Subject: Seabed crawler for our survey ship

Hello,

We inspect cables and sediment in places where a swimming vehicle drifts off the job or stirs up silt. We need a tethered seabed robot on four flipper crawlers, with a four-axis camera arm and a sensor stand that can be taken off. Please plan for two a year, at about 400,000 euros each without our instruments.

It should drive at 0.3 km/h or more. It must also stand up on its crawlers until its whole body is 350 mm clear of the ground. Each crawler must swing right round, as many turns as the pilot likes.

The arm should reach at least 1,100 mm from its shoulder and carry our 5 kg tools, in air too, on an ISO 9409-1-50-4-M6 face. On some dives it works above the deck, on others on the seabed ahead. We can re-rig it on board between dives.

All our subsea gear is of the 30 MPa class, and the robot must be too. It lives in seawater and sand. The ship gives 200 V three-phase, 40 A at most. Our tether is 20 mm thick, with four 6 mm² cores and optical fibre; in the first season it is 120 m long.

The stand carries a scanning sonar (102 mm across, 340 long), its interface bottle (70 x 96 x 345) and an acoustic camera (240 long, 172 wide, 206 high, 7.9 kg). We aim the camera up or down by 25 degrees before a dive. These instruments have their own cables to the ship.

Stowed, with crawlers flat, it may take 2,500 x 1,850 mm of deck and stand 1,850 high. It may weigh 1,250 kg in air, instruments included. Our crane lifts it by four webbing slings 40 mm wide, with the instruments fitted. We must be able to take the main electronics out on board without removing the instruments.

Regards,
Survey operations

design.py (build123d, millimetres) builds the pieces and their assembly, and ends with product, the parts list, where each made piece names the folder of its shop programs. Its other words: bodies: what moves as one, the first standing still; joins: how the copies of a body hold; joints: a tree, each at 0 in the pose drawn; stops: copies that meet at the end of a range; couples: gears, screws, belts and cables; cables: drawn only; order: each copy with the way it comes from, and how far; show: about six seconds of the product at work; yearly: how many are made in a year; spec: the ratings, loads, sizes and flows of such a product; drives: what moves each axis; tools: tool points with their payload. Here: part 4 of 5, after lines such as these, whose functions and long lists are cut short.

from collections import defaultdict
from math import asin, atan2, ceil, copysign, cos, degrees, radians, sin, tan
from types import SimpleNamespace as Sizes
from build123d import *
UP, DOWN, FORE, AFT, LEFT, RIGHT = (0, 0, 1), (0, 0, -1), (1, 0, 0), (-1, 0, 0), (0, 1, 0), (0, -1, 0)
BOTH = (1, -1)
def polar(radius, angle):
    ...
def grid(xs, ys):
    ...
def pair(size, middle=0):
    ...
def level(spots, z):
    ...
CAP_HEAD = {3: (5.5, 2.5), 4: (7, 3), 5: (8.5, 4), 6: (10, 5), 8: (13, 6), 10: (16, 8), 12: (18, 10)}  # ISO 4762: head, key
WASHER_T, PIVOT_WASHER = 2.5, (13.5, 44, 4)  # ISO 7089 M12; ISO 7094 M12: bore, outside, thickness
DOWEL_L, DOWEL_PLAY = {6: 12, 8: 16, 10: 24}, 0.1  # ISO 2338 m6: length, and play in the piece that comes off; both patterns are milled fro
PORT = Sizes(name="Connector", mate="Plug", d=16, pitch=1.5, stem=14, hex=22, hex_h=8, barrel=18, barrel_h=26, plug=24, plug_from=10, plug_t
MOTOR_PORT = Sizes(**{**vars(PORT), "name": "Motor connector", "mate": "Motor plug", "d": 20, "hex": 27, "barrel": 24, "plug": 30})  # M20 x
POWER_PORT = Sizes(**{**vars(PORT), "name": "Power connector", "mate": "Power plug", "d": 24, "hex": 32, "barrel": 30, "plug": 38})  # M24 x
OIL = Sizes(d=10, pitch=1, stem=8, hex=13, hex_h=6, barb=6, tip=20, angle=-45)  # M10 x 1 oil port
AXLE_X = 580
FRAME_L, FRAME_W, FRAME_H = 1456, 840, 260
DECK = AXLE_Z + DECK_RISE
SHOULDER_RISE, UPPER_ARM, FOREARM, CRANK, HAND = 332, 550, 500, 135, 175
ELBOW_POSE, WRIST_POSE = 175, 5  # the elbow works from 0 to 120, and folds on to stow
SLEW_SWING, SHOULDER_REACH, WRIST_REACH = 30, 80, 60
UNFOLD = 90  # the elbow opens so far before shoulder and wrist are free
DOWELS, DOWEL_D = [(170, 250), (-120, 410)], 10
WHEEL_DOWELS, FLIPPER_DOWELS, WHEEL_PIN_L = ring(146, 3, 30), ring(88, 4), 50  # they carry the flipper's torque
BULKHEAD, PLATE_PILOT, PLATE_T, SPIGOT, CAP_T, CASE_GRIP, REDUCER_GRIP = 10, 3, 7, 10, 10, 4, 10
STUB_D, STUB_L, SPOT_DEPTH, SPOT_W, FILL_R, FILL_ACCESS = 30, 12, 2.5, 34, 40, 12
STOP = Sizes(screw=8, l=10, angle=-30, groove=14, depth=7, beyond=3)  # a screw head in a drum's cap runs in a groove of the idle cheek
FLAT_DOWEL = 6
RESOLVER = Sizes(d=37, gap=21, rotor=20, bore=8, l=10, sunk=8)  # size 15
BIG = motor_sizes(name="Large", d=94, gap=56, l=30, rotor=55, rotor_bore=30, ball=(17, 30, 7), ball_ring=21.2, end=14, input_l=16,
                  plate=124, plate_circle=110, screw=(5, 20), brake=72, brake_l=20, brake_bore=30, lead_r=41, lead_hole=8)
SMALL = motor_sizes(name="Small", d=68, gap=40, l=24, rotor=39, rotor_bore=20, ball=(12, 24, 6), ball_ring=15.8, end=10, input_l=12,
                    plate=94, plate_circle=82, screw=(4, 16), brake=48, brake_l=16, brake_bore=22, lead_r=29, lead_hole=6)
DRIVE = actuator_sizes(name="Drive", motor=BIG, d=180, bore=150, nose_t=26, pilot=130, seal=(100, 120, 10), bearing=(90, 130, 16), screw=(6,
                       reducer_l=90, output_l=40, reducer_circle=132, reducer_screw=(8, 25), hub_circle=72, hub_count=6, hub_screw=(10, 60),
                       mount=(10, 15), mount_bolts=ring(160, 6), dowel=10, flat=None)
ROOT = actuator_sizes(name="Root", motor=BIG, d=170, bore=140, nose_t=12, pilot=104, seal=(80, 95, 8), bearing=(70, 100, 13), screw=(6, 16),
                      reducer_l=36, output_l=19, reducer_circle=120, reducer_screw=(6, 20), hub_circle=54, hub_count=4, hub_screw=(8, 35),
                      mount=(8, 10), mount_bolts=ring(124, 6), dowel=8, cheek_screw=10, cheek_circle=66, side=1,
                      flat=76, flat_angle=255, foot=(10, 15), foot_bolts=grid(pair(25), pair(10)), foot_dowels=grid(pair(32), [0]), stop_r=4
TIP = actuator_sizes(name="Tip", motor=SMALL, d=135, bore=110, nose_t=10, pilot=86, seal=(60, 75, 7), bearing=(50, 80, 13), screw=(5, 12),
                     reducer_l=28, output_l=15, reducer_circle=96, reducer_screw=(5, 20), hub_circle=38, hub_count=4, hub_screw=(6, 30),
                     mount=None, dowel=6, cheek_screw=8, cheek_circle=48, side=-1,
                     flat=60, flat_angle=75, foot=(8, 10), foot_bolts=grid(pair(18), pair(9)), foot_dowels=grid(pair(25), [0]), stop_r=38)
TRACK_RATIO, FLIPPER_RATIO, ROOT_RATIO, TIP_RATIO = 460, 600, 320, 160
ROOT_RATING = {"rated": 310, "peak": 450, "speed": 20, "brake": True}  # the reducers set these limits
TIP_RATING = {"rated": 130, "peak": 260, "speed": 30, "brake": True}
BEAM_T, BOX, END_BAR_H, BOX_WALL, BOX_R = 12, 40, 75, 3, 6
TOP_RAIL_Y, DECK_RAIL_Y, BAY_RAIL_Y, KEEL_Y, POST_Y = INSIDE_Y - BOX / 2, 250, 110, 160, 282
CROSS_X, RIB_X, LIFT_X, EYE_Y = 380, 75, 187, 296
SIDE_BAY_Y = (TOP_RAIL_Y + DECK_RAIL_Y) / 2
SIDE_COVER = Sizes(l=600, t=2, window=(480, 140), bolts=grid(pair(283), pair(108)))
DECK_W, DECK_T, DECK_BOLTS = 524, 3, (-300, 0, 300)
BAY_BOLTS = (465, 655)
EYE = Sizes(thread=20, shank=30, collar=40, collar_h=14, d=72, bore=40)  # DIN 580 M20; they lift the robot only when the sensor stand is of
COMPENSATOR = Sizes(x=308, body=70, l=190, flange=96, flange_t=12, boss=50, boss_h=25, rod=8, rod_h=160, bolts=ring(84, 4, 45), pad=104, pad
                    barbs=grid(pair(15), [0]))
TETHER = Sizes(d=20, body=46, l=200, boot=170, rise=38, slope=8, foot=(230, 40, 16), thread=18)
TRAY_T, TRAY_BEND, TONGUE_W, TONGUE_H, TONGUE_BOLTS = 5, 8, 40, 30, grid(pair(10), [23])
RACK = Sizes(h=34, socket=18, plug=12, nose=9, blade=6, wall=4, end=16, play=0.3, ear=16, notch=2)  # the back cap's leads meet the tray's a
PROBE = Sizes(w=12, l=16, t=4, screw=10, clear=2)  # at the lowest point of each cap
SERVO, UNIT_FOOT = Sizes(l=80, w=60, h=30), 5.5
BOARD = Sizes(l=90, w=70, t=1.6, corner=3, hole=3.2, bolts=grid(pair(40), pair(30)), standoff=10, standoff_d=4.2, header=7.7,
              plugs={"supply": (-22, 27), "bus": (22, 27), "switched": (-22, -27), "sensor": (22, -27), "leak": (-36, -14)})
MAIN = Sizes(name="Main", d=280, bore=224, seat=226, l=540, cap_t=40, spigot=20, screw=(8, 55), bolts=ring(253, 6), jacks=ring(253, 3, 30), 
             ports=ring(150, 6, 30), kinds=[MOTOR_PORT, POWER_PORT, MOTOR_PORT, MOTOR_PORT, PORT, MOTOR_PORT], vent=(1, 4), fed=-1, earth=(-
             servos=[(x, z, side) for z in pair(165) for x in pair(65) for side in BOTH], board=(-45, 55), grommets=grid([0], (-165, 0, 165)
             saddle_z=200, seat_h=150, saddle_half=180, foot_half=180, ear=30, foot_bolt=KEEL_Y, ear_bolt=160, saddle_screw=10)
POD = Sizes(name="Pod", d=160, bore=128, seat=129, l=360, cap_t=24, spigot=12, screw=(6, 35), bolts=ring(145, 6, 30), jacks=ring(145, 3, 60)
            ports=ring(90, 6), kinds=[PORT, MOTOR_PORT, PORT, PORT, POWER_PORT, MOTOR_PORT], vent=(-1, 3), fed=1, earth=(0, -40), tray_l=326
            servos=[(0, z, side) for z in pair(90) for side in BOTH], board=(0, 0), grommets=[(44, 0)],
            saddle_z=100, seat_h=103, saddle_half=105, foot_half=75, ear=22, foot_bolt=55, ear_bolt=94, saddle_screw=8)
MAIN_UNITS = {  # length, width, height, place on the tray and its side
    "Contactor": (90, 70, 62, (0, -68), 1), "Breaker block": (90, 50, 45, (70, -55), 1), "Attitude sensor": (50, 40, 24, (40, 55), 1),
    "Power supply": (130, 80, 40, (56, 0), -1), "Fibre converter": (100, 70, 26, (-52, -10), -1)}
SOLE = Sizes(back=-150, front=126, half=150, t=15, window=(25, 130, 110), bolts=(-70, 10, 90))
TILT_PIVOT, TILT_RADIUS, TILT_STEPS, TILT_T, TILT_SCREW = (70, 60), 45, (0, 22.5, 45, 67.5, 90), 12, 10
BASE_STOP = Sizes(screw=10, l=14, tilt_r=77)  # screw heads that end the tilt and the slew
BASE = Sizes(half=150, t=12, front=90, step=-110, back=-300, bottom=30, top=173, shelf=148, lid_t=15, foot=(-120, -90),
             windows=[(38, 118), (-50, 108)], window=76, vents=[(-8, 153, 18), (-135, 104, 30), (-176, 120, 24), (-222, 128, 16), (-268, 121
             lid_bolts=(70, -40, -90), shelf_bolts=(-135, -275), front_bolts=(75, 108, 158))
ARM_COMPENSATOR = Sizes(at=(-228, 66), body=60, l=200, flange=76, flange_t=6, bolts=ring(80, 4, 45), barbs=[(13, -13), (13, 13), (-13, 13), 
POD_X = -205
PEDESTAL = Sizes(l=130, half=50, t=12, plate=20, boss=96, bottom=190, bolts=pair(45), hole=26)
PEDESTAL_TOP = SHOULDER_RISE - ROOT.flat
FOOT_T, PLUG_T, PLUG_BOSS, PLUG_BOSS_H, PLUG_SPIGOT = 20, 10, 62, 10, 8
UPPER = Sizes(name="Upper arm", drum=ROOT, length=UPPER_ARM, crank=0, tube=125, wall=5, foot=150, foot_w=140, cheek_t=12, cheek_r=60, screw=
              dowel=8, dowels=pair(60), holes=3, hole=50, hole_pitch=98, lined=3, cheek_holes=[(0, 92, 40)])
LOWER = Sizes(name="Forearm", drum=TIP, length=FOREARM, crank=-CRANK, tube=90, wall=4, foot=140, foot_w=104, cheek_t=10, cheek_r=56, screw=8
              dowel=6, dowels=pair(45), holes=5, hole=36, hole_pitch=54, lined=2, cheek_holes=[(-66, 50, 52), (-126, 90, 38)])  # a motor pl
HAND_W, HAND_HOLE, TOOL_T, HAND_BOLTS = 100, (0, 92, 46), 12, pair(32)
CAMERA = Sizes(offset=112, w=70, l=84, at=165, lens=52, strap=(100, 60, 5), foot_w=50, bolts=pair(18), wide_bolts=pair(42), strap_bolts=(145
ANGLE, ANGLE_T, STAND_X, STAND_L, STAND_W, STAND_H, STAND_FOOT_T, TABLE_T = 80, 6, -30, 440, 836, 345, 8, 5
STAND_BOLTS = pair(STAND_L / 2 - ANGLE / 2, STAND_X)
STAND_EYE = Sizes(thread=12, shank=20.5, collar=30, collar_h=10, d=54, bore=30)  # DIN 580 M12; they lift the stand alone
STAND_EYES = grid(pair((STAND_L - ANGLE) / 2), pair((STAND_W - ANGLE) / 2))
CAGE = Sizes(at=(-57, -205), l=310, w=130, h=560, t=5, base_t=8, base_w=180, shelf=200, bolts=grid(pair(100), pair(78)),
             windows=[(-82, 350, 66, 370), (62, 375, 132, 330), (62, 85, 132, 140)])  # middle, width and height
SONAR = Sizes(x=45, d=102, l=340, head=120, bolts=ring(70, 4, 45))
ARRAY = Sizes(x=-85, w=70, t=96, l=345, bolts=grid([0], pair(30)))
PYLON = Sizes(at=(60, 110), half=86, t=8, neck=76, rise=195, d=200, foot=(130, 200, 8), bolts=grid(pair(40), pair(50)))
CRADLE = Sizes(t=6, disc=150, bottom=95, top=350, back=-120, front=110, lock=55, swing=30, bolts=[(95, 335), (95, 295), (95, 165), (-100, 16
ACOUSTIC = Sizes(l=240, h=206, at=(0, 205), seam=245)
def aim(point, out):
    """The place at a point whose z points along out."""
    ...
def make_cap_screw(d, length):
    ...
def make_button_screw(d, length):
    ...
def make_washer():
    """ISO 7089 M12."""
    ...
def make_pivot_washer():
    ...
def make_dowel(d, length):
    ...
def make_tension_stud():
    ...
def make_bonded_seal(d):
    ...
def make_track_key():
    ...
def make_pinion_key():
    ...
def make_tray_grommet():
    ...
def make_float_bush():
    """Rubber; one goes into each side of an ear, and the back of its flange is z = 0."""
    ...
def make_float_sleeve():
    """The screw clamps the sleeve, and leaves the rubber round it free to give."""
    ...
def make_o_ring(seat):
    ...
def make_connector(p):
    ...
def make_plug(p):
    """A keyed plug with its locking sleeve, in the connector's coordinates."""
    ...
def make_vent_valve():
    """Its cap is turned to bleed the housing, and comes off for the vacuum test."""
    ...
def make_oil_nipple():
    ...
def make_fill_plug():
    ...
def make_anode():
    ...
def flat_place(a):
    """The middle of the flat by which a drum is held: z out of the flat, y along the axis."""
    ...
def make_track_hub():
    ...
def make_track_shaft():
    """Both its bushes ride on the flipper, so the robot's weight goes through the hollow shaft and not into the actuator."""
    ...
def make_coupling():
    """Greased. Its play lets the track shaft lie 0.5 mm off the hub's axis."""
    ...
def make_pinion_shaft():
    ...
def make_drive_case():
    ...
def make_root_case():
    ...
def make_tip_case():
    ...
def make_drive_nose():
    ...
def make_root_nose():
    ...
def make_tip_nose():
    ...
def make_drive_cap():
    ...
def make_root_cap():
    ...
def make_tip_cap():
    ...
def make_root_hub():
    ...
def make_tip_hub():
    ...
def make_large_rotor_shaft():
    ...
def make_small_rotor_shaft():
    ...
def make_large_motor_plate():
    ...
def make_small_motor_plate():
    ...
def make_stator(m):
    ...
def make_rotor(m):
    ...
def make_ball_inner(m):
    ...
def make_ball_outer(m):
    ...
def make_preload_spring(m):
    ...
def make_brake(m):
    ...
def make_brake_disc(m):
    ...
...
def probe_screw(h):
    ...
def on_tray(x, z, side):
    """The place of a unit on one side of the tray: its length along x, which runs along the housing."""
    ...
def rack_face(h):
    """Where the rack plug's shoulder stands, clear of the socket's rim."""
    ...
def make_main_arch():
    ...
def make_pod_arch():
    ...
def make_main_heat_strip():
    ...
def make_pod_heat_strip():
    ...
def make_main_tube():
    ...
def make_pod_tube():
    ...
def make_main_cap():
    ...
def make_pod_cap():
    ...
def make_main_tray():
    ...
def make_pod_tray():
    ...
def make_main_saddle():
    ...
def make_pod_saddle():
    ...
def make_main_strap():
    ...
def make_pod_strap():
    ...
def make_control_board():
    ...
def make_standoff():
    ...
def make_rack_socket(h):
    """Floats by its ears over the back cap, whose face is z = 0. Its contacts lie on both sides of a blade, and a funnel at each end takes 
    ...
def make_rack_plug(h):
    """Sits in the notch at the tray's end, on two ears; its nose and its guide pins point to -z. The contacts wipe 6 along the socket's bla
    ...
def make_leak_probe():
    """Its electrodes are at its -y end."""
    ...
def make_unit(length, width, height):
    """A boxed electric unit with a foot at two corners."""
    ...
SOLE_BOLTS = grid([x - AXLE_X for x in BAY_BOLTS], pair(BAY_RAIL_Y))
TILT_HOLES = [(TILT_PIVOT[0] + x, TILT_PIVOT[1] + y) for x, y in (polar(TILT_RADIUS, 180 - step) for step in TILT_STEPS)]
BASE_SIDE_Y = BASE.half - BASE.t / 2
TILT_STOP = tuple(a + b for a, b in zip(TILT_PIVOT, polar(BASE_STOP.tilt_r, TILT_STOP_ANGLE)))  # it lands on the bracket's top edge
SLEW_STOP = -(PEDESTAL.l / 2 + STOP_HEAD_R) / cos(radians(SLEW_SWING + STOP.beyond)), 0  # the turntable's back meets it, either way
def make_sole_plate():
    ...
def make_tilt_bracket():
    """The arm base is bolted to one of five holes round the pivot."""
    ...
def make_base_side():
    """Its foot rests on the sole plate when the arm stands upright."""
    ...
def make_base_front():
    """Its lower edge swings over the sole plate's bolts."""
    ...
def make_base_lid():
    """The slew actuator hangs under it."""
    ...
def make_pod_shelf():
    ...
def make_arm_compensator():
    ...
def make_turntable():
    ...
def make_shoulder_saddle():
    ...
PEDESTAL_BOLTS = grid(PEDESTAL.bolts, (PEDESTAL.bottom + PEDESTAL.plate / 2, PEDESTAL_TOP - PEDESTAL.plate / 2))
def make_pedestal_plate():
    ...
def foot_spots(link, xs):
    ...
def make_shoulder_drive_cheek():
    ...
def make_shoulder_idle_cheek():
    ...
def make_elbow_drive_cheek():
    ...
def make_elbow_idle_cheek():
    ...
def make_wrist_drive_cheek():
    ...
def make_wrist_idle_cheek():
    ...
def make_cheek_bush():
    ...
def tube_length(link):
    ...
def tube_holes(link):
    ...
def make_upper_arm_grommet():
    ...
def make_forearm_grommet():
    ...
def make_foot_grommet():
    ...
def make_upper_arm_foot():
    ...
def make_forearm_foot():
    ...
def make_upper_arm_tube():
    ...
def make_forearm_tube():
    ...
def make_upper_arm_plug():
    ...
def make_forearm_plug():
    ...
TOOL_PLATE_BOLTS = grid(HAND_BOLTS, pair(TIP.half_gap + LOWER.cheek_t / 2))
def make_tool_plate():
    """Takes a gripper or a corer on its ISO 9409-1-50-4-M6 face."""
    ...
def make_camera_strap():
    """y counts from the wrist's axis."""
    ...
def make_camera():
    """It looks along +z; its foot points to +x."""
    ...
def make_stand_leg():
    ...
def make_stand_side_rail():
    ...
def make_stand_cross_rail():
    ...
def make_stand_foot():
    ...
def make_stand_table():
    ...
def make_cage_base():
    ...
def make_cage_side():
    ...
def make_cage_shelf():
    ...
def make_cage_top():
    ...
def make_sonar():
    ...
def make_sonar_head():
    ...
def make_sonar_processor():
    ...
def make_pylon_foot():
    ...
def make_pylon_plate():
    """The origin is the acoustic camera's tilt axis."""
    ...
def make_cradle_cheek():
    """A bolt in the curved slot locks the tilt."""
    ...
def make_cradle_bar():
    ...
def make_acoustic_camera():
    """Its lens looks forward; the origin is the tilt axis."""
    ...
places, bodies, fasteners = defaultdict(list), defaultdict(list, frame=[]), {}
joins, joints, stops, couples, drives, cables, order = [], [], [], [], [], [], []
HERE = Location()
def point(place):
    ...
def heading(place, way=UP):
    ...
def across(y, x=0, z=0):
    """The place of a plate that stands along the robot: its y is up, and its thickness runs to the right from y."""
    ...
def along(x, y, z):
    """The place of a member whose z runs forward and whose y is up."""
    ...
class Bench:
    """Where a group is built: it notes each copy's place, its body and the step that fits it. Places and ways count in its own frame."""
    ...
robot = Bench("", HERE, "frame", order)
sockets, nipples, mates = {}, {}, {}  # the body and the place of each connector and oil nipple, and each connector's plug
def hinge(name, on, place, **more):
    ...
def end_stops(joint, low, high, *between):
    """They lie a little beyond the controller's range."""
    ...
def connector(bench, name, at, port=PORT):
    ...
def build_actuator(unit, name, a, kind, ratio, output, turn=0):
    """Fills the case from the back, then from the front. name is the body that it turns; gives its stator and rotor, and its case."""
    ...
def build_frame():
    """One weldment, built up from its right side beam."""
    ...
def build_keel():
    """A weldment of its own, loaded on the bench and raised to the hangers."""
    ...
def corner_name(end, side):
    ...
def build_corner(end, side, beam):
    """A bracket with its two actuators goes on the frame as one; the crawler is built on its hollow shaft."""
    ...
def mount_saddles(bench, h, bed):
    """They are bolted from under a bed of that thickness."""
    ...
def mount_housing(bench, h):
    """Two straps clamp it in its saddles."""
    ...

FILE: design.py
def build_deck():
    for side in BOTH:
        wall = robot.within(Location(Plane((0, side * FRAME_W / 2, DECK - FRAME_H / 2), x_dir=FORE, z_dir=(0, side, 0))))
        wall.put("Side cover", HERE, UP, 320)
        wall.screws("Button screw", 6, 12, level(SIDE_COVER.bolts, SIDE_COVER.t), UP)
    deck = robot.within(Pos(0, 0, DECK))
    deck.put("Deck plate", HERE, UP, 30)
    deck.screws("Button screw", 6, 12, level(grid(DECK_BOLTS, pair(DECK_RAIL_Y)), DECK_T), UP)
    for end, side in grid(BOTH, BOTH):
        deck.put("Eye bolt", Pos(end * LIFT_X, side * EYE_Y), UP, 40)
        pad = deck.within(Pos(end * COMPENSATOR.x, side * SIDE_BAY_Y))
        pad.put("Compensator", HERE, UP, COMPENSATOR.l + 30)
        nipples.update({("compensator", end, side, k): ("frame", pad.frame * aim(spot, DOWN)) for k, spot in enumerate(level(COMPENSATOR.barbs, -COMPENSATOR.l))})
        pad.screws("Cap screw", 6, 20, level(COMPENSATOR.bolts, COMPENSATOR.flange_t), UP)
    stern = deck.within(Pos(-sum(BAY_BOLTS) / 2, -BAY_RAIL_Y))
    stern.step([stern.copy("Tether termination"), stern.copy("Bend restrictor", tether_axis() * Pos(0, 0, TETHER.l))], UP, 30)
    stern.screws("Hex bolt", 12, 55, [(x, 0, -BOX) for x in TETHER_BOLTS], DOWN)
    return stern.frame * tether_axis()


def build_arm_base():
    """Gives the bench of the slewing body."""
    base, b = robot.within(Pos(AXLE_X, 0, DECK)), BASE
    base.put("Sole plate", HERE, UP, 30)
    base.screws("Hex bolt", 12, 75, level(SOLE_BOLTS, SOLE.t), UP)
    base.nuts(12, level(SOLE_BOLTS, -BOX), DOWN)
    for side in BOTH:
        base.put("Tilt bracket", across(side * (SOLE.half + TILT_T / 2) + TILT_T / 2), UP, 30)
        base.screws("Button screw", 8, 30, [(x, side * (SOLE.half + TILT_T), SOLE.t / 2) for x in SOLE.bolts], (0, side, 0))
    box = base.group("arm base")
    box.put("Base lid", Pos(0, 0, b.top))
    slew = box.group("slew actuator", Pos(0, 0, b.top) * Rot(0, 0, 180))
    motor, _ = build_actuator(slew, "slew", ROOT, "Root", ROOT_RATIO, "Root hub")
    box.fit(slew, DOWN, 30)
    box.screws("Cap screw", ROOT.mount[0], 16, level(ROOT.mount_bolts, b.top + 6), UP, travel=35)
    slew.within(slew.frame.inverse() * sockets["slew"][1]).put(MOTOR_PORT.mate, HERE, UP, 25)
    for side in BOTH:
        box.put("Base side", across(side * BASE_SIDE_Y + b.t / 2), (0, side, 0), 30)
    box.screws("Button screw", 6, 25, level(grid(b.lid_bolts, pair(BASE_SIDE_Y)), b.top + b.lid_t), UP)
    stop, = box.screws("Cap screw", BASE_STOP.screw, BASE_STOP.l, [(*SLEW_STOP, b.top + b.lid_t)], UP)
    end_stops("slew", -SLEW_SWING, SLEW_SWING, stop, "Turntable-1")
    for side in BOTH:
        box.screws("Cap screw", BASE_STOP.screw, BASE_STOP.l, [(TILT_STOP[0], side * b.half, TILT_STOP[1])], (0, side, 0))
    box.put("Base front", along(b.front, 0, 0), FORE, 30)
    box.screws("Button screw", 6, 20, [(b.front + b.t, y, z) for y, z in grid(pair(BASE_SIDE_Y), b.front_bolts)], FORE)
    flange = box.within(across(-b.half, *ARM_COMPENSATOR.at))
    flange.put("Arm compensator", HERE, UP, ARM_COMPENSATOR.l + 30)
    nipples.update({("arm compensator", k): ("frame", flange.frame * aim(spot, DOWN)) for k, spot in enumerate(level(ARM_COMPENSATOR.barbs, -ARM_COMPENSATOR.l))})
    flange.screws("Button screw", 6, 16, level(ARM_COMPENSATOR.bolts, ARM_COMPENSATOR.flange_t), UP)
    shelf = box.group("shelf")
    shelf.put("Pod shelf", Pos(0, 0, b.shelf))
    pod = across(0, POD_X, b.shelf + b.t + POD.seat_h)
    mount_saddles(shelf.within(pod), POD, b.t)
    box.fit(shelf, UP, 80)
    box.screws("Button screw", 6, 20, level(grid(b.shelf_bolts, pair(BASE_SIDE_Y)), b.shelf + b.t), UP)
    mount_housing(box.within(pod), POD)
    base.fit(box, UP, 150)
    for side in BOTH:
        out, cheek = (0, side, 0), side * (SOLE.half + TILT_T)
        base.put("Pivot washer", aim((TILT_PIVOT[0], cheek, TILT_PIVOT[1]), out), out, 20)
        for size, length, (x, z), under in ((TILT_SCREW, 25, TILT_HOLES[0], 0), (12, 45, TILT_PIVOT, PIVOT_WASHER[2])):
            base.screws("Hex bolt", size, length, [(x, cheek + side * under, z)], out)
        nut = base.copy("Lock nut M12", aim((x, side * (b.half - b.t), z), (0, -side, 0)))
        base.step([nut], path=[[0, -side * 35, 0], [0, 0, 45], [90, 0, 0]])  # through a window in the front
    hinge("slew", "frame", base.frame * Pos(0, 0, b.top), range=[-SLEW_SWING, SLEW_SWING])
    drives.append({"joint": "slew", "by": motor, **ROOT_RATING})
    table = base.within(HERE, "slew")
    table.put("Turntable", Pos(0, 0, PEDESTAL.bottom), UP, 30)
    table.screws("Cap screw", ROOT.cheek_screw, 40, level(ROOT.cheek_bolts, PEDESTAL.bottom + PEDESTAL.plate), UP)
    head = table.group("shoulder drum")
    head.put("Shoulder saddle", Pos(0, 0, PEDESTAL_TOP - PEDESTAL.plate))
    build_drum(head.within(Pos(0, 0, SHOULDER_RISE)), "shoulder", ROOT, 0, SHOULDER_REACH)
    head.screws("Cap screw", ROOT.foot[0], 35, level(ROOT.foot_bolts, PEDESTAL_TOP - PEDESTAL.plate), DOWN)
    for side in BOTH:
        table.put("Pedestal plate", across(side * (PEDESTAL.half + PEDESTAL.t / 2) + PEDESTAL.t / 2), (0, side, 0), 30)
        table.screws("Button screw", 10, 25, [(x, side * (PEDESTAL.half + PEDESTAL.t), z) for x, z in PEDESTAL_BOLTS[0::2]], (0, side, 0))
    table.fit(head, UP, 60)
    for side in BOTH:
        table.screws("Button screw", 10, 25, [(x, side * (PEDESTAL.half + PEDESTAL.t), z) for x, z in PEDESTAL_BOLTS[1::2]], (0, side, 0))
    return table


def build_drum(bench, name, a, pose, reach):
    """An arm actuator across the bench's origin, its flat down and its output to its side. It is drawn at pose, of 0 to reach."""
    side = a.side
    unit = bench.group(f"{name} actuator", Location(Plane((0, -side * a.middle, 0), x_dir=DOWN, z_dir=(0, side, 0))) * Rot(0, 0, -a.flat_angle))
    motor, case = build_actuator(unit, name, a, a.name, ROOT_RATIO if a is ROOT else TIP_RATIO, f"{a.name} hub", a.flat_angle + side * pose)
    head, = unit.screws("Cap screw", STOP.screw, STOP.l, [(*polar(a.stop_r, STOP.angle), a.back)], DOWN)
    end_stops(name, -pose, reach - pose, head, f"{name.capitalize()} idle cheek-1")
    unit.within(flat_place(a)).dowels(FLAT_DOWEL, level(a.foot_dowels, 0), case)
    bench.fit(unit, UP, 30)
    hinge(name, bench.body, bench.frame * aim((0, 0, 0), LEFT), range=[-pose, reach - pose], **({} if name == "elbow" else {"after": {"elbow": -UNFOLD}}))
    drives.append({"joint": name, "by": motor, **(ROOT_RATING if a is ROOT else TIP_RATING)})


def fit_cheek(link, joint, a, t, side, driven):
    """One cheek of a link, on the drum's hub or with a bush on its stub."""
    out, face = (0, side, 0), side * (a.half_gap + t)
    if driven:
        link.put(f"{joint} drive cheek", Location(Plane((0, side * a.half_gap, 0), x_dir=(-side, 0, 0), z_dir=out)), out, 30)
        link.screws("Button screw", a.cheek_screw, 2 * a.cheek_screw + (5 if a is ROOT else 4), [(x, face, z) for x, z in a.cheek_bolts], out)
    else:
        group = link.group(f"{joint.lower()} idle cheek")
        cheek = group.put(f"{joint} idle cheek", across(side * (a.half_gap + t / 2) + t / 2))
        group.put("Cheek bush", aim((0, side * a.half_gap, 0), (0, -side, 0)), (0, -side, 0), 20, press=[cheek])
        link.fit(group, out, 30)


def build_link(link, sizes, joint, next_joint, pose, reach):
    """A welded tube with the next drum on its end, between two cheeks; gives the bench of the link after it."""
    limb, end, side = link.group(sizes.name.lower(), Pos(sizes.crank, 0, 0)), sizes.foot + tube_length(sizes), sizes.drum.side
    foot = limb.put(f"{sizes.name} foot", Pos(0, 0, sizes.foot - FOOT_T))
    tube = limb.put(f"{sizes.name} tube", Pos(0, 0, sizes.foot), UP, 30, weld=[foot])
    limb.put(f"{sizes.name} plug", Pos(0, 0, end), UP, 30, weld=[tube])
    for at in BOTH:
        limb.dowels(sizes.dowel, [(x, at * sizes.drum.half_gap, sizes.foot - FOOT_T / 2) for x in sizes.dowels], foot, (0, at, 0))
    build_drum(limb.within(Pos(0, 0, sizes.length)), next_joint, TIP, pose, reach)
    limb.screws("Cap screw", TIP.foot[0], 30, level(TIP.foot_bolts, end), DOWN, travel=tube_length(sizes) + 50)
    limb.step([limb.copy(f"{sizes.name} grommet", Pos(0, 0, sizes.foot + z)) for z in tube_holes(sizes)[-sizes.lined:]], AFT, 25)
    if sizes is LOWER:
        limb.put("Foot grommet", Pos(0, 0, sizes.foot - FOOT_T / 2), DOWN, 30)
    for at in (side, -side):
        fit_cheek(link, joint, sizes.drum, sizes.cheek_t, at, at == side)
        if at == side:
            link.fit(limb, (0, -side, 0), 200)
        link.screws("Button screw", sizes.screw, 25, [(x, at * (sizes.drum.half_gap + sizes.cheek_t), z) for x, z in foot_spots(sizes, sizes.bolts)], (0, at, 0))
    return link.within(Pos(sizes.crank, 0, sizes.length) * Rot(0, pose, 0), next_joint)


def build_hand(hand):
    for side in (-1, 1):
        fit_cheek(hand, "Wrist", TIP, LOWER.cheek_t, side, side < 0)
    plate = hand.put("Tool plate", Pos(0, 0, HAND - TOOL_T), UP, 30)
    hand.screws("Cap screw", 6, 25, level(TOOL_PLATE_BOLTS, HAND), UP)
    back = -HAND_W / 2 - CAMERA.strap[2]
    eye = hand.group("camera")
    eye.put("Camera strap", Location(Plane((-HAND_W / 2, 0, 0), x_dir=RIGHT, z_dir=AFT)))
    camera = eye.within(Pos(-CAMERA.offset, 0, CAMERA.at))
    camera.put("Camera", HERE, AFT, 30)
    connector(camera, "camera", aim((0, 0, -CAMERA.l / 2), DOWN))
    eye.screws("Cap screw", 5, 16, [(-HAND_W / 2, y, CAMERA.strap_bolts[0]) for y in CAMERA.bolts], FORE)
    hand.fit(eye, AFT, 30)
    hand.screws("Cap screw", 5, 16, [(back, y, CAMERA.strap_bolts[1]) for y in CAMERA.wide_bolts], AFT)
    return {"on": plate, "at": point(hand.frame * Pos(0, 0, HAND)), "payload_kg": 5}

def build_stand():
    stand, top = robot.group("stand", Pos(STAND_X, 0, DECK)), STAND_H - TABLE_T
    table, legs = stand.put("Stand table", Pos(0, 0, top)), {}
    for turn, (end, side) in enumerate(((-1, -1), (1, -1), (1, 1), (-1, 1))):
        legs[end, side] = stand.put("Stand leg", Pos(end * STAND_L / 2, side * STAND_W / 2, STAND_FOOT_T) * Rot(0, 0, 90 * turn), DOWN, 30, weld=[table])
        stand.put("Stand foot", Pos(end * (STAND_L - ANGLE) / 2, side * (STAND_W - ANGLE) / 2) * Rot(0, 0, 90 + 90 * side), DOWN, 30, weld=[legs[end, side]])
    for way in BOTH:
        turn = Rot(0, 0, 90 - 90 * way)
        stand.put("Stand side rail", turn * Location(Plane((STAND_L / 2 - ANGLE, -STAND_W / 2, top), x_dir=LEFT, z_dir=AFT)), (0, -way, 0), 100, weld=[legs[end, -way] for end in BOTH])
        stand.put("Stand cross rail", turn * Location(Plane((STAND_L / 2, STAND_W / 2 - ANGLE, top), x_dir=AFT, z_dir=RIGHT)), (way, 0, 0), 100, weld=[legs[way, side] for side in BOTH])
    for x, y in STAND_EYES:
        stand.put("Stand eye", Pos(x, y, STAND_H), UP, 30)
        stand.step([stand.copy(f"Lock nut M{STAND_EYE.thread}", aim((x, y, top), DOWN))], path=[[0, 0, -110], [0, -copysign(110, y), 0]])
    robot.fit(stand, UP, 200)
    for x, y in grid(STAND_BOLTS, pair(TOP_RAIL_Y)):
        robot.screws("Hex bolt", 10, 65, [(x, y, DECK + STAND_FOOT_T)], UP, then=(copysign(110, STAND_X - x), 0, 0))
    robot.nuts(10, level(grid(STAND_BOLTS, pair(TOP_RAIL_Y)), DECK - BOX), DOWN)

    site = robot.within(Pos(*CAGE.at, DECK + STAND_H))
    cage = site.group("sonar cage")
    base = cage.put("Cage base")
    walls = [cage.put("Cage side", across(side * (CAGE.w - CAGE.t) / 2 + CAGE.t / 2, z=CAGE.base_t), UP, 30, weld=[base]) for side in BOTH]
    cage.put("Cage shelf", Pos(0, 0, CAGE.shelf - CAGE.t), UP, 380, weld=walls)
    cage.put("Cage top", Pos(0, 0, CAGE.h - CAGE.t), UP, 30, weld=walls)
    sonar = cage.within(Pos(SONAR.x, 0, CAGE.shelf))
    sonar.step([sonar.copy("Sonar"), sonar.copy("Sonar head", Pos(0, 0, SONAR.l - SONAR.head))], FORE, 180)
    cage.put("Sonar processor", Pos(ARRAY.x, 0, CAGE.shelf), AFT, 130)
    for name, unit in (("sonar", SONAR), ("sonar link", ARRAY)):
        cage.screws("Cap screw", 6, 16, [(unit.x + x, y, CAGE.shelf - CAGE.t) for x, y in unit.bolts], DOWN, travel=220)
        connector(cage, name, Pos(unit.x, 0, CAGE.shelf + unit.l))
    connector(cage, "processor", aim((ARRAY.x, 0, CAGE.shelf), DOWN))
    site.fit(cage, UP, 30)
    site.screws("Hex bolt", 8, 25, level(CAGE.bolts, CAGE.base_t), UP)
    site.nuts(8, level(CAGE.bolts, -TABLE_T), DOWN, ANGLE + 10)

    site = robot.within(Pos(*PYLON.at, DECK + STAND_H))
    pylon, face = site.group("pylon"), PYLON.half + CRADLE.t
    foot = pylon.put("Pylon foot")
    for side in BOTH:
        pylon.put("Pylon plate", across(side * (PYLON.half - PYLON.t / 2) + PYLON.t / 2, z=PYLON.rise), UP, 30, weld=[foot])
    site.fit(pylon, UP, 30)
    site.screws("Hex bolt", 8, 25, level(PYLON.bolts, PYLON.foot[2]), UP)
    site.nuts(8, level(PYLON.bolts, -TABLE_T), DOWN, ANGLE + 10)
    cradle = site.group("cradle", Pos(0, 0, PYLON.rise))
    cradle.put("Acoustic camera")
    connector(cradle, "acoustic camera", aim((ACOUSTIC.at[0] - ACOUSTIC.l / 2, 0, ACOUSTIC.at[1] - 50), AFT))
    for side in BOTH:
        cradle.put("Cradle cheek", across(side * (face - CRADLE.t / 2) + CRADLE.t / 2), (0, side, 0), 30)
    cradle.put("Cradle bar", Pos(CRADLE.bolts[0][0], 0, CRADLE.bolts[0][1]), UP, 40)
    for side in BOTH:
        cradle.screws("Hex bolt", 8, 20, [(x, side * face, z) for x, z in CRADLE.bolts], (0, side, 0))
    site.fit(cradle, UP, 200)
    for side in BOTH:
        site.screws("Hex bolt", 12, 30, [(0, side * face, PYLON.rise)], (0, side, 0))
        site.slot_bolts(8, 30, [(0, side * face, PYLON.rise - CRADLE.lock)], (0, side, 0))
        for size, z in (12, PYLON.rise), (8, PYLON.rise - CRADLE.lock):
            site.nuts(size, [(0, side * (PYLON.half - PYLON.t), z)], (0, -side, 0))


# ================================================================ Cables and hoses
# Ties hold the lines to the frame and at each grommet; they are left off
DARK, EARTH, WHITE, GREEN, TETHER_YELLOW = "black rubber", "#7ab830 plastic", "white plastic", "#8fdc9a plastic", "#e6dc3c plastic"
CORE, TRUNK, BRANCH, SIGNAL = 5, 8, 6, 5  # diameters of one core of 6 mm2, four of 2.5, four of 1.5, and the bus of five cores: 24 V, 0 V and brake return of 0.75, and the CAN pair


def spots(bench, *points):
    """Corners of a cable's way that move with the bench's body."""
    return [(bench.body, (bench.frame * Pos(p)).position) for p in points]


def leaving(fitting, start, straight):
    """The end of a plug or nipple, and the first corner in line with it."""
    body, place = fitting
    return [(body, (place * Pos(0, 0, z)).position) for z in (start, start + straight)]


def from_plug(name, straight):
    return leaving(sockets[name], PORT.plug_to, straight)


def from_nipple(name, straight):
    return leaving(nipples[name], OIL.tip, straight)


def cable(d, finish, corners, radius=200):
    """Rounds each corner as widely as its neighbours allow."""
    legs = [b - a for (_, a), (_, b) in zip(corners, corners[1:])]
    room = [leg.length / (1 if k in (0, len(legs) - 1) else 2) for k, leg in enumerate(legs)]
    way = [(*corners[0], legs[0])]
    for k, (body, at) in enumerate(corners[1:-1]):
        cut = min(room[k], room[k + 1], radius * tan(radians(legs[k].get_angle(legs[k + 1]) / 2)))
        way += [(body, at - legs[k].normalized() * cut, legs[k]), (body, at + legs[k + 1].normalized() * cut, legs[k + 1])]
    way = [step for step, before in zip(way[1:], way) if (step[1] - before[1]).length > d and (step[1] - corners[-1][1]).length > d]
    way = [(*corners[0], legs[0]), *way, (*corners[-1], legs[-1])]
    cables.append({"d": d, "finish": finish, "through": [[body, [round(v, 1) for v in at], [round(v, 3) for v in leg.normalized()]] for body, at, leg in way]})


def lead(bench, d, *points, radius=200):
    cable(d, DARK, spots(bench, *points), radius)


def actuator_leads(unit, a):
    """From the connector to stator, brake, resolver and the earth tag under a screw."""
    m, inside, z, low = a.motor, a.d / 2 - SPOT_DEPTH - MOTOR_PORT.stem, a.port_z, a.motor_z + a.motor.cap_inside + 1.2
    lead(unit, 3, (inside, 0, z), (m.lead_r, 0, z), (m.lead_r, 0, a.motor_z - BULKHEAD - m.l), radius=10)
    lead(unit, 2, (inside, 4, z), (m.brake / 2 - 0.2, 4, z))
    lead(unit, 2, (inside, -4, z), (inside - 6, -4, z), (m.brake / 2 + 3, -4, low), (RESOLVER.d / 2 - 0.4, -4, low))
    x, y = m.plate_bolts[0]
    cable(2, EARTH, spots(unit, (inside - 0.5, 6, z + 3), (x, y - CAP_HEAD[m.screw[0]][0] / 2, z + 6)))


def port_lead(h, end, x, y):
    """From a connector's inner end through its hole in the cap."""
    return (x, y, end * (h.l / 2 + h.cap_t - PORT.stem)), (x, y, end * (h.l / 2 - h.spigot - 8))


def earth_lead(unit, h, x, y):
    """From the supply's port along the cap to the tag under its stud."""
    face, stud = h.fed * (h.l / 2 - h.spigot - 4), Vector(h.fed * h.earth[0], h.earth[1])
    tag = stud + (Vector(x, y) - stud).normalized() * CAP_HEAD[5][0] / 2
    cable(3, EARTH, spots(unit, port_lead(h, h.fed, x, y)[0], (x, y, face), (tag.X, tag.Y, face)), 9)


def board_lead(h, plug, height):
    """From a header on the control board straight up."""
    x, y, z = (on_tray(*h.board, 1) * Pos(*BOARD.plugs[plug], BOARD.standoff - TRAY_T + BOARD.t + BOARD.header)).position
    return (x, y, z), (x, height, z)


def rack_lead(unit, h, d, x, y, short=7, radius=20):
    """From a connector in the back cap to the side of the rack socket, so far short of the plug's shoulder."""
    z = rack_face(h) - short
    lead(unit, d, port_lead(h, -1, x, y)[0], (x, y, z), (x, copysign(RACK.h / 2, y), z), radius=radius)


def leak_leads(unit, h):
    """Both probes meet at the rack plug, and one pair goes on to the board."""
    y, face, plug, side = probe_screw(h)[1], h.l / 2 - h.spigot - PROBE.t / 2, rack_face(h) + RACK.plug / 2, RACK.h / 2
    lead(unit, 2, (PROBE.w / 2, y, -face), (14, y, -face), (14, -side - 12, 8 - face), (14, -side, 8 - face), radius=10)
    lead(unit, 2, (PROBE.w / 2, y, face), (13, y, face), (13, y + 9, face - 30), (13, y + 9, plug), (13, -side, plug), radius=10)
    header, (x, height, z) = board_lead(h, "leak", 38)
    lead(unit, 2, header, (x, height, z), (x, height, plug), (x, side, plug), radius=12)


def main_leads(unit):
    """The four drives at each end share a trunk from the breaker block; the signal bus has its own way."""
    h, mid, top = MAIN, SERVO.h / 2, SERVO.h + TRAY_T / 2
    (x, z, _), rack = h.servos[0], rack_face(MAIN) + RACK.plug
    near, far, inner = z - SERVO.l / 2, z + SERVO.l / 2, x - SERVO.w / 2
    for u, v in h.ports[0], h.ports[2], h.ports[3], h.ports[5]:  # motors
        lead(unit, BRANCH, port_lead(h, 1, u, v)[0], (u, v, far + 42), (u, copysign(25, v), far + 12), (u, copysign(25, v), far))
        rack_lead(unit, h, BRANCH, u, v)
        lead(unit, BRANCH, (u, copysign(10, v), rack), (u, copysign(10, v), -far))
    for k in range(3):  # tether, contactor, breaker block
        rack_lead(unit, h, CORE, 6 * k - 6, 75)
        lead(unit, CORE, (15 + 6.5 * k, 10, rack), (15 + 6.5 * k, 10, -113))
        lead(unit, CORE, (35, 20, -70 + 10 * k), (45, 20, -70 + 10 * k))
    for end, breaker in (1, -10), (-1, -100):
        lead(unit, TRUNK, (70, 18, breaker), (70, 18, end * near))
        for d, way, at, cross in (TRUNK, 1, z - 4, z - 20), (SIGNAL, -1, z + 5.5, z + 20):
            lead(unit, d, *[(way * u, v, end * at) for u, v in ((inner, 28), (0, 28), (0, -28), (-inner, -28))])
            for side in BOTH:
                lead(unit, d, (inner, side * 24, end * cross), (-inner, side * 24, end * cross))
    lead(unit, SIGNAL, *board_lead(h, "bus", 52), (-55, 52, z), (-55, top, z))
    lead(unit, SIGNAL, (-78, 28, near), (-78, 28, -near))
    lead(unit, 4, (-60, -mid, 40), (-60, -mid, near))  # fibre converter to the bus
    rack_lead(unit, h, 2, 0, 69, 13, 14)  # fibre
    lead(unit, 2, (-33, -10, rack), (-33, -10, -60))
    lead(unit, BRANCH, (62, 40, -10), (62, 40, 20), (4, 75, 190), port_lead(h, 1, 4, 75)[0])  # arm link: power, then 24 V, then video and CAN
    lead(unit, 3, (16, -20, 5), (4, -20, 5), (4, 70, 5), (-4, 70, 190), port_lead(h, 1, -4, 70)[0], radius=20)
    lead(unit, 4, (-17, -20, 4), (-4, -20, 4), (-4, 79, 4), port_lead(h, 1, -4, 79)[0], radius=20)
    lead(unit, 4, (-4, 30, -23), (-4, 30, -5), (-4, -34, -5), (16, -34, -5))  # power supply: its feed, then fibre converter and board
    lead(unit, 4, (16, -15, -35), (-17, -15, -35))
    lead(unit, 3, *board_lead(h, "supply", 52), (4, 52, -2), (4, -14, -2), (16, -14, -2), radius=12)
    lead(unit, 3, *board_lead(h, "switched", 45), (-72, 45, -60), (-35, 45, -60), radius=20)
    lead(unit, 3, *board_lead(h, "sensor", 44), (-60, 44, 55), (40, 44, 55), (40, MAIN_UNITS["Attitude sensor"][2] + TRAY_T / 2, 55), radius=12)
    earth_lead(unit, h, 4, 70)


def pod_leads(unit):
    h, half, top = POD, SERVO.w / 2, SERVO.h + TRAY_T / 2
    (x, y), z, rack = h.ports[1], h.servos[0][1], rack_face(POD) + RACK.plug
    near, far, bay = z - SERVO.l / 2, z + SERVO.l / 2, h.l / 2 - h.spigot - 11
    for d, u, side in (5, x, 1), (5, x, -1), (BRANCH, -x, -1):  # elbow, wrist, and the arm link's power
        lead(unit, d, port_lead(h, 1, u, side * 44)[0], (u, side * 44, far + 25), (u, side * 55, z + 10), (u, side * top, z + 10), radius=20)
    for side in BOTH:  # shoulder and slew
        rack_lead(unit, h, BRANCH, -19, side * y)
        lead(unit, BRANCH, (0, side * 10, rack), (0, side * 10, -far))
    for d, u, wide, high, at in (BRANCH, 0, 48, 20, z - 12), (3, 10, 39, 12, z - 22):  # power and signal, from drive to drive
        lead(unit, d, (half, -high, at), (wide, -high, at), (wide, -high, 0), (wide, high, 0), (wide, high, at), (half, high, at), radius=20)
        for side in BOTH:
            lead(unit, d, (u, side * 28, near), (u, side * 28, -near))
    lead(unit, 3, *board_lead(h, "bus", 45), (10, 45, z - 15), (10, top, z - 15), radius=12)
    for plug, u, v, height in ("supply", -26, -34, 50), ("sensor", -30, -37, 40):  # 24 V and CAN from the arm link
        lead(unit, 3, port_lead(h, 1, u, v)[0], (u, v, bay), (u, height, bay), *board_lead(h, plug, height)[::-1], radius=10)
    lead(unit, 3, *board_lead(h, "switched", 45), (-x, 44, far), port_lead(h, 1, -x, 44)[0], radius=12)  # the camera's 24 V
    lead(unit, 3, port_lead(h, 1, -x, -32)[0], (-x, -32, bay), (-x, y, bay), port_lead(h, 1, -x, y)[0], radius=10)  # its video, to the arm link
    earth_lead(unit, h, -18, -38)


def plug_in():
    """Ports without a cable keep their plug as a blank."""
    for name, (body, place) in sockets.items():
        end = copysign(1, place.position.X)
        if name[0] == "Main":
            way = {"path": [[end * 170, 0, 0], [0, 0, -500]]}
        elif name[-5:] == "track":
            way = {"path": [[0, 0, 45], [-end * 150, 0, 0], [0, 0, -400]]}
        else:
            way = {"from": heading(place), "travel": 25}
        if name != "slew":
            order.append({"put": [Bench("", place, body).copy(mates[name])], **way})


def lay_running_gear():
    """A cable and an oil hose for each of the eight actuators."""
    for end, side in grid(BOTH, BOTH):
        name = corner_name(end, side)
        bay = lambda *points: spots(robot, *[(end * x, side * y, z) for x, y, z in points])
        upper, lower = (("Main", end, k) for k in ((0, 5) if end == side else (2, 3)))
        cable(12, DARK, from_plug(f"{name} pinion", 42) + bay((395, 200, 425), (480, 185, 425)) + from_plug(upper, 120)[::-1])
        cable(12, DARK, from_plug(f"{name} track", 58) + from_plug(lower, 200)[::-1], 50)
        first, second = (("compensator", end, side, k) for k in ((0, 1) if end > 0 else (1, 0)))
        start = from_nipple(f"{name} pinion", 35)
        over = bay((440, 290, start[1][1].Z), (440, 290, 385)) if start[1][1].Z > start[0][1].Z else []
        cable(9, DARK, start + over + from_nipple(first, 36)[::-1])
        start = from_nipple(f"{name} track", 25)
        cable(9, DARK, start + bay((abs(start[1][1].X), 240, 350)) + from_nipple(second, 70)[::-1], 45)


def lay_arm():
    """The lines enter the tubes through grommets, and loop across each joint with slack for its whole range. The wrist's cable has a hole to itself, so that its plug passes."""
    low, middle, high = (UPPER.foot + z for z in tube_holes(UPPER))
    *_, fourth, last = (LOWER.foot + z for z in tube_holes(LOWER))

    def up_arm(y, out):
        return spots(upper_arm, (-130, y, low), (-10, y, low), (-10, y, out), (-110, y, out))

    def to_wrist(y, out):
        return up_arm(y, high) + spots(upper_arm, (-95, y, UPPER_ARM + 105)) + spots(forearm, (-CRANK, y, -100), (-CRANK, y, out - 90), (-CRANK, y, out))

    def behind_pod(k, x):
        return from_nipple(("arm compensator", k), 160) + spots(robot, (x, 200, 790))

    def wide_loop(k, x, y):
        """It pays out when the shoulder is right down and the arm is slewed away."""
        return behind_pod(k, x) + spots(robot, (x, 260, 1100), (x, y, 1160))

    service_loop = spots(robot, (640, -150, 540), (440, -170, 560))  # it pays out when the base is tilted
    cable(12, DARK, from_plug(("Main", 1, 1), 275) + service_loop + spots(robot, (440, -200, 700), (350, -325, 750)) + from_plug(("Pod", 1, 4), 65)[::-1])
    cable(9, DARK, from_plug("slew", 33) + spots(robot, (410, 70, 655), (410, 325, 655)) + from_plug(("Pod", -1, 5), 65)[::-1])
    cable(9, WHITE, from_plug(("Pod", -1, 1), 90) + spots(robot, (400, 340, 1090), (430, 130, 1090)) + from_plug("shoulder", 70)[::-1])
    cable(9, WHITE, from_plug(("Pod", 1, 1), 50) + spots(robot, (385, -310, 1010), (265, -250, 1110), (265, -80, 1160)) + up_arm(-17.5, middle) + spots(upper_arm, (-165, 39, 420)) + from_plug("elbow", 45)[::-1])
    cable(9, WHITE, from_plug(("Pod", 1, 5), 95) + spots(robot, (370, -360, 1040), (220, -270, 1150), (220, -30, 1200)) + to_wrist(0, fourth) + spots(forearm, (-CRANK - 150, 0, fourth))
          + from_plug("wrist", 45)[::-1])
    cable(8, GREEN, from_plug(("Pod", 1, 2), 65) + spots(robot, (340, -330, 1010), (235, -260, 1120), (235, -55, 1180)) + to_wrist(-8.8, last)
          + spots(forearm, (-CRANK - 170, -8.8, last)) + spots(hand, (-CAMERA.offset - 110, -8.8, -10)) + from_plug("camera", 45)[::-1])
    cable(8, GREEN, from_nipple(("arm compensator", 0), 45) + from_nipple("slew", 50)[::-1])
    cable(8, GREEN, behind_pod(1, 275) + spots(robot, (275, 130, 1010), (470, 50, 1000)) + spots(slew_table, (-105, 30, 270)) + from_nipple("shoulder", 29)[::-1])
    cable(8, WHITE, wide_loop(2, 255, 80) + up_arm(17.3, middle) + spots(upper_arm, (-130, 75, 420), (-135, 70, 560)) + from_nipple("elbow", 55)[::-1])
    cable(8, WHITE, wide_loop(3, 235, 55) + to_wrist(8.8, last) + spots(forearm, (-CRANK - 85, 8.8, last), (-CRANK - 125, 75, last + 10), (-CRANK - 135, 75, FOREARM - 30)) + from_nipple("wrist", 45)[::-1])


def lay_tether():
    """The tether and the two instruments' own cables rise to the ship."""
    stern, deck, table = Bench("", tether_end, "frame"), DECK + 16, DECK + STAND_H + 12
    out = TETHER.l + TETHER.boot
    cable(TETHER.d, TETHER_YELLOW, spots(stern, (0, 0, out), (0, 0, out + 100)) + spots(robot, (-1200, -110, 700), (-1400, -110, 1100)))
    cable(14, TETHER_YELLOW, spots(stern, (0, 0, 0), (0, 0, -120)) + spots(robot, (-150, -200, deck), (-30, -215, deck + 130), (100, -200, deck), (100, 0, deck), (-465, 0, deck))
          + from_plug(("Main", -1, 1), 105)[::-1])
    cable(10, TETHER_YELLOW, from_plug("processor", 50) + spots(robot, (-300, -205, table), (-560, -205, table + 200), (-800, -205, table + 600)))
    cable(8, DARK, from_plug("acoustic camera", 70) + spots(robot, (-200, 60, table), (-330, -120, table), (-620, -160, table + 240), (-760, -160, table + 300), (-880, -160, table + 620)))
    cable(8, DARK, from_plug("sonar", 45) + from_plug("sonar link", 40)[::-1])


side_beams = build_frame()
for end, side in grid(BOTH, BOTH):
    build_corner(end, side, side_beams[side])
build_keel()
tether_end = build_deck()
slew_table = build_arm_base()
upper_arm = slew_table.within(Pos(0, 0, SHOULDER_RISE), "shoulder")
forearm = build_link(upper_arm, UPPER, "Shoulder", "elbow", ELBOW_POSE, ELBOW_POSE)
hand = build_link(forearm, LOWER, "Elbow", "wrist", WRIST_POSE, WRIST_REACH)
arm_tool = build_hand(hand)
build_stand()
plug_in()
lay_running_gear()
lay_arm()
lay_tether()


def copies(name, piece):
    return [place * piece for place in places[name]]


if __name__ == "__main__":
    assembly = Compound(children=[
        *copies("Side beam", make_side_beam()),  # Side beam
        *copies("End bar", make_end_bar()),  # End bar
        *copies("End post", make_end_post()),  # End post
        *copies("Sling saddle", make_sling_saddle()),  # Sling saddle
        *copies("Top rail", make_top_rail()),  # Top rail
        *copies("Cross beam", make_cross_beam()),  # Cross beam
        *copies("Deck rail", make_deck_rail()),  # Deck rail
        *copies("Small sleeve", make_small_sleeve()),  # Small sleeve
        *copies("Deck boss", make_deck_boss()),  # Deck boss
        *copies("Rib", make_rib()),  # Rib
        *copies("Lifting bar", make_lifting_bar()),  # Lifting bar
        *copies("Compensator pad", make_compensator_pad()),  # Compensator pad
        *copies("Bay rail", make_bay_rail()),  # Bay rail
        *copies("Large sleeve", make_large_sleeve()),  # Large sleeve
        *copies("Hanger", make_hanger()),  # Hanger
        *copies("Hanger foot", make_hanger_foot()),  # Hanger foot
        *copies("Keel rail", make_keel_rail()),  # Keel rail
        *copies("Keel tie", make_keel_tie()),  # Keel tie
        *copies("Keel plate", make_keel_plate()),  # Keel plate
        *copies("Bracket inner plate", make_bracket_inner_plate()),  # Bracket inner plate
        *copies("Pivot bush", make_pivot_bush()),  # Pivot bush
        *copies("Drive case", make_drive_case()),  # Drive case
        *copies("Large stator", make_stator(BIG)),  # Large stator
        *copies("Large rotor shaft", make_large_rotor_shaft()),  # Large rotor shaft
        *copies("Large rotor", make_rotor(BIG)),  # Large rotor
        *copies("Large bearing inner ring", make_ball_inner(BIG)),  # Large bearing inner ring
        *copies("Large bearing outer ring", make_ball_outer(BIG)),  # Large bearing outer ring
        *copies("Large motor plate", make_large_motor_plate()),  # Large motor plate
        *copies("Large preload spring", make_preload_spring(BIG)),  # Large preload spring
        *copies("Large brake", make_brake(BIG)),  # Large brake
        *copies("Large brake disc", make_brake_disc(BIG)),  # Large brake disc
        *copies("Resolver rotor", make_resolver_rotor()),  # Resolver rotor
        *copies("Drive cap", make_drive_cap()),  # Drive cap
        *copies("Drive O-ring", make_o_ring(DRIVE.bore)),  # Drive O-ring
        *copies("Resolver stator", make_resolver_stator()),  # Resolver stator
        *copies("Fill plug", make_fill_plug()),  # Fill plug
        *copies("Dowel 10", make_dowel(10, DOWEL_L[10])),  # Dowel 10
        *copies("Track reducer ring", make_reducer_ring(DRIVE)),  # Track reducer ring
        *copies("Track reducer output", make_reducer_output(DRIVE)),  # Track reducer output
        *copies("Track reducer input", make_reducer_input(DRIVE)),  # Track reducer input
        *copies("Drive roller bearing inner ring", make_roller_inner(DRIVE)),  # Drive roller bearing inner ring
        *copies("Drive roller bearing outer ring", make_roller_outer(DRIVE)),  # Drive roller bearing outer ring
        *copies("Track hub", make_track_hub()),  # Track hub
        *copies("Coupling", make_coupling()),  # Coupling
        *copies("Track shaft", make_track_shaft()),  # Track shaft
        *copies("Bonded seal M10", make_bonded_seal(10)),  # Bonded seal M10
        *copies("Dowel 8", make_dowel(8, DOWEL_L[8])),  # Dowel 8
        *copies("Drive nose", make_drive_nose()),  # Drive nose
        *copies("Drive seal", make_seal(DRIVE)),  # Drive seal
        *copies("Motor connector", make_connector(MOTOR_PORT)),  # Motor connector
        *copies("Connector", make_connector(PORT)),  # Connector
        *copies("Oil nipple", make_oil_nipple()),  # Oil nipple
        *copies("Flipper reducer ring", make_reducer_ring(DRIVE)),  # Flipper reducer ring
        *copies("Flipper reducer output", make_reducer_output(DRIVE)),  # Flipper reducer output
        *copies("Flipper reducer input", make_reducer_input(DRIVE)),  # Flipper reducer input
        *copies("Pinion shaft", make_pinion_shaft()),  # Pinion shaft
        *copies("Guard trough", make_guard_trough()),  # Guard trough
        *copies("Guard flange", make_guard_flange()),  # Guard flange
        *copies("Guard end", make_guard_end()),  # Guard end
        *copies("Anode", make_anode()),  # Anode
        *copies("Hollow shaft", make_hollow_shaft()),  # Hollow shaft
        *copies("Inner bush", make_inner_bush()),  # Inner bush
        *copies("Wheel pin", make_dowel(DOWEL_D, WHEEL_PIN_L)),  # Wheel pin
        *copies("Chain wheel", make_chain_wheel()),  # Chain wheel
        *copies("Tension sleeve", make_tension_sleeve()),  # Tension sleeve
        *copies("Tension shoe", make_tension_shoe()),  # Tension shoe
        *copies("Pinion key", make_pinion_key()),  # Pinion key
        *copies("Pinion", make_pinion()),  # Pinion
        *copies("Flipper chain", make_flipper_chain()),  # Flipper chain
        *copies("Spacer", make_spacer()),  # Spacer
        *copies("Bracket outer plate", make_bracket_outer_plate()),  # Bracket outer plate
        *copies("Bearing cap", make_bearing_cap()),  # Bearing cap
        *copies("Chain case", make_chain_case()),  # Chain case
        *copies("Shaft bush", make_shaft_bush()),  # Shaft bush
        *copies("Bracket end", make_bracket_end()),  # Bracket end
        *copies("Washer", make_washer()),  # Washer
        *copies("Bracket cover", make_bracket_cover()),  # Bracket cover
        *copies("Crawler inner plate", make_crawler_inner_plate()),  # Crawler inner plate
        *copies("Slide block", make_slide_block()),  # Slide block
        *copies("Tension stud", make_tension_stud()),  # Tension stud
        *copies("Tension bridge", make_tension_bridge()),  # Tension bridge
        *copies("Idler axle", make_idler_axle()),  # Idler axle
        *copies("Cross bar", make_cross_bar()),  # Cross bar
        *copies("Slide rail", make_slide_rail()),  # Slide rail
        *copies("Track key", make_track_key()),  # Track key
        *copies("Sprocket hub", make_sprocket_hub()),  # Sprocket hub
        *copies("Sprocket disc", make_sprocket_disc()),  # Sprocket disc
        *copies("Idler", make_idler()),  # Idler
        *copies("Track chain", make_track_chain()),  # Track chain
        *copies("Crawler outer plate", make_crawler_outer_plate()),  # Crawler outer plate
        *copies("Bush carrier", make_bush_carrier()),  # Bush carrier
        *copies("Thrust pad", make_thrust_pad()),  # Thrust pad
        *copies("Shoe core", make_shoe_core()),  # Shoe core
        *copies("Shoe", make_shoe()),  # Shoe
        *copies("Main saddle", make_main_saddle()),  # Main saddle
        *copies("Main tube", make_main_tube()),  # Main tube
        *copies("Main cap", make_main_cap()),  # Main cap
        *copies("Main O-ring", make_o_ring(MAIN.seat)),  # Main O-ring
        *copies("Power connector", make_connector(POWER_PORT)),  # Power connector
        *copies("Vent valve", make_vent_valve()),  # Vent valve
        *copies("Leak probe", make_leak_probe()),  # Leak probe
        *copies("Main rack socket", make_rack_socket(MAIN)),  # Main rack socket
        *copies("Float bush", make_float_bush()),  # Float bush
        *copies("Float sleeve", make_float_sleeve()),  # Float sleeve
        *copies("Main rack plug", make_rack_plug(MAIN)),  # Main rack plug
        *copies("Main tray", make_main_tray()),  # Main tray
        *copies("Tray grommet", make_tray_grommet()),  # Tray grommet
        *copies("Main heat strip", make_main_heat_strip()),  # Main heat strip
        *copies("Main arch", make_main_arch()),  # Main arch
        *copies("Standoff", make_standoff()),  # Standoff
        *copies("Control board", make_control_board()),  # Control board
        *copies("Servo drive", make_unit(SERVO.l, SERVO.w, SERVO.h)),  # Servo drive
        *copies("Contactor", make_unit(*MAIN_UNITS["Contactor"][:3])),  # Contactor
        *copies("Breaker block", make_unit(*MAIN_UNITS["Breaker block"][:3])),  # Breaker block
        *copies("Attitude sensor", make_unit(*MAIN_UNITS["Attitude sensor"][:3])),  # Attitude sensor
        *copies("Power supply", make_unit(*MAIN_UNITS["Power supply"][:3])),  # Power supply
        *copies("Fibre converter", make_unit(*MAIN_UNITS["Fibre converter"][:3])),  # Fibre converter
        *copies("Main strap", make_main_strap()),  # Main strap
        *copies("Side cover", make_side_cover()),  # Side cover
        *copies("Deck plate", make_deck_plate()),  # Deck plate
        *copies("Eye bolt", make_eye_bolt(EYE)),  # Eye bolt
        *copies("Compensator", make_compensator()),  # Compensator
        *copies("Tether termination", make_tether_termination()),  # Tether termination
        *copies("Bend restrictor", make_bend_restrictor()),  # Bend restrictor
        *copies("Sole plate", make_sole_plate()),  # Sole plate
        *copies("Tilt bracket", make_tilt_bracket()),  # Tilt bracket
        *copies("Pivot washer", make_pivot_washer()),  # Pivot washer
        *copies("Base lid", make_base_lid()),  # Base lid
        *copies("Root case", make_root_case()),  # Root case

        *copies("Root cap", make_root_cap()),  # Root cap
        *copies("Root O-ring", make_o_ring(ROOT.bore)),  # Root O-ring
        *copies("Root reducer ring", make_reducer_ring(ROOT)),  # Root reducer ring
        *copies("Root reducer output", make_reducer_output(ROOT)),  # Root reducer output
        *copies("Root reducer input", make_reducer_input(ROOT)),  # Root reducer input
        *copies("Root roller bearing inner ring", make_roller_inner(ROOT)),  # Root roller bearing inner ring
        *copies("Root roller bearing outer ring", make_roller_outer(ROOT)),  # Root roller bearing outer ring
        *copies("Root hub", make_root_hub()),  # Root hub
        *copies("Bonded seal M8", make_bonded_seal(8)),  # Bonded seal M8
        *copies("Root nose", make_root_nose()),  # Root nose
        *copies("Root seal", make_seal(ROOT)),  # Root seal
        *copies("Motor plug", make_plug(MOTOR_PORT)),  # Motor plug
        *copies("Plug", make_plug(PORT)),  # Plug
        *copies("Base side", make_base_side()),  # Base side
        *copies("Base front", make_base_front()),  # Base front
        *copies("Arm compensator", make_arm_compensator()),  # Arm compensator
        *copies("Pod shelf", make_pod_shelf()),  # Pod shelf
        *copies("Pod saddle", make_pod_saddle()),  # Pod saddle
        *copies("Pod tube", make_pod_tube()),  # Pod tube
        *copies("Pod cap", make_pod_cap()),  # Pod cap
        *copies("Pod O-ring", make_o_ring(POD.seat)),  # Pod O-ring
        *copies("Pod rack socket", make_rack_socket(POD)),  # Pod rack socket
        *copies("Pod rack plug", make_rack_plug(POD)),  # Pod rack plug
        *copies("Pod tray", make_pod_tray()),  # Pod tray
        *copies("Pod heat strip", make_pod_heat_strip()),  # Pod heat strip
        *copies("Pod arch", make_pod_arch()),  # Pod arch
        *copies("Pod strap", make_pod_strap()),  # Pod strap
        *copies("Turntable", make_turntable()),  # Turntable
        *copies("Shoulder saddle", make_shoulder_saddle()),  # Shoulder saddle
        *copies("Pedestal plate", make_pedestal_plate()),  # Pedestal plate
        *copies("Upper arm foot", make_upper_arm_foot()),  # Upper arm foot
        *copies("Upper arm tube", make_upper_arm_tube()),  # Upper arm tube
        *copies("Upper arm plug", make_upper_arm_plug()),  # Upper arm plug
        *copies("Tip case", make_tip_case()),  # Tip case
        *copies("Small stator", make_stator(SMALL)),  # Small stator
        *copies("Small rotor shaft", make_small_rotor_shaft()),  # Small rotor shaft
        *copies("Small rotor", make_rotor(SMALL)),  # Small rotor
        *copies("Small bearing inner ring", make_ball_inner(SMALL)),  # Small bearing inner ring
        *copies("Small bearing outer ring", make_ball_outer(SMALL)),  # Small bearing outer ring
        *copies("Small motor plate", make_small_motor_plate()),  # Small motor plate
        *copies("Small preload spring", make_preload_spring(SMALL)),  # Small preload spring
        *copies("Small brake", make_brake(SMALL)),  # Small brake
        *copies("Small brake disc", make_brake_disc(SMALL)),  # Small brake disc
        *copies("Tip cap", make_tip_cap()),  # Tip cap
        *copies("Tip O-ring", make_o_ring(TIP.bore)),  # Tip O-ring
        *copies("Dowel 6", make_dowel(6, DOWEL_L[6])),  # Dowel 6
        *copies("Tip reducer ring", make_reducer_ring(TIP)),  # Tip reducer ring
        *copies("Tip reducer output", make_reducer_output(TIP)),  # Tip reducer output
        *copies("Tip reducer input", make_reducer_input(TIP)),  # Tip reducer input
        *copies("Tip roller bearing inner ring", make_roller_inner(TIP)),  # Tip roller bearing inner ring
        *copies("Tip roller bearing outer ring", make_roller_outer(TIP)),  # Tip roller bearing outer ring
        *copies("Tip hub", make_tip_hub()),  # Tip hub
        *copies("Bonded seal M6", make_bonded_seal(6)),  # Bonded seal M6
        *copies("Tip nose", make_tip_nose()),  # Tip nose
        *copies("Tip seal", make_seal(TIP)),  # Tip seal
        *copies("Upper arm grommet", make_upper_arm_grommet()),  # Upper arm grommet
        *copies("Shoulder drive cheek", make_shoulder_drive_cheek()),  # Shoulder drive cheek
        *copies("Shoulder idle cheek", make_shoulder_idle_cheek()),  # Shoulder idle cheek
        *copies("Cheek bush", make_cheek_bush()),  # Cheek bush
        *copies("Forearm foot", make_forearm_foot()),  # Forearm foot
        *copies("Forearm tube", make_forearm_tube()),  # Forearm tube
        *copies("Forearm plug", make_forearm_plug()),  # Forearm plug
        *copies("Forearm grommet", make_forearm_grommet()),  # Forearm grommet
        *copies("Foot grommet", make_foot_grommet()),  # Foot grommet
        *copies("Elbow drive cheek", make_elbow_drive_cheek()),  # Elbow drive cheek
        *copies("Elbow idle cheek", make_elbow_idle_cheek()),  # Elbow idle cheek
        *copies("Wrist drive cheek", make_wrist_drive_cheek()),  # Wrist drive cheek
        *copies("Wrist idle cheek", make_wrist_idle_cheek()),  # Wrist idle cheek
        *copies("Tool plate", make_tool_plate()),  # Tool plate
        *copies("Camera strap", make_camera_strap()),  # Camera strap
        *copies("Camera", make_camera()),  # Camera
        *copies("Stand table", make_stand_table()),  # Stand table
        *copies("Stand leg", make_stand_leg()),  # Stand leg
        *copies("Stand foot", make_stand_foot()),  # Stand foot
        *copies("Stand side rail", make_stand_side_rail()),  # Stand side rail
        *copies("Stand cross rail", make_stand_cross_rail()),  # Stand cross rail
        *copies("Stand eye", make_eye_bolt(STAND_EYE)),  # Stand eye
        *copies("Cage base", make_cage_base()),  # Cage base
        *copies("Cage side", make_cage_side()),  # Cage side
        *copies("Cage shelf", make_cage_shelf()),  # Cage shelf
        *copies("Cage top", make_cage_top()),  # Cage top
        *copies("Sonar", make_sonar()),  # Sonar
        *copies("Sonar head", make_sonar_head()),  # Sonar head
        *copies("Sonar processor", make_sonar_processor()),  # Sonar processor
        *copies("Pylon foot", make_pylon_foot()),  # Pylon foot
        *copies("Pylon plate", make_pylon_plate()),  # Pylon plate
        *copies("Acoustic camera", make_acoustic_camera()),  # Acoustic camera
        *copies("Cradle cheek", make_cradle_cheek()),  # Cradle cheek
        *copies("Cradle bar", make_cradle_bar()),  # Cradle bar
        *copies("Power plug", make_plug(POWER_PORT)),  # Power plug
        *copies("Button screw M4x20", make_button_screw(4, 20)),  # Button screw M4x20
        *copies("Button screw M5x12", make_button_screw(5, 12)),  # Button screw M5x12
        *copies("Button screw M6x12", make_button_screw(6, 12)),  # Button screw M6x12
        *copies("Button screw M6x16", make_button_screw(6, 16)),  # Button screw M6x16
        *copies("Button screw M6x20", make_button_screw(6, 20)),  # Button screw M6x20
        *copies("Button screw M6x25", make_button_screw(6, 25)),  # Button screw M6x25
        *copies("Button screw M8x16", make_button_screw(8, 16)),  # Button screw M8x16
        *copies("Button screw M8x20", make_button_screw(8, 20)),  # Button screw M8x20
        *copies("Button screw M8x25", make_button_screw(8, 25)),  # Button screw M8x25
        *copies("Button screw M8x30", make_button_screw(8, 30)),  # Button screw M8x30
        *copies("Button screw M10x25", make_button_screw(10, 25)),  # Button screw M10x25
        *copies("Cap screw M3x6", make_cap_screw(3, 6)),  # Cap screw M3x6
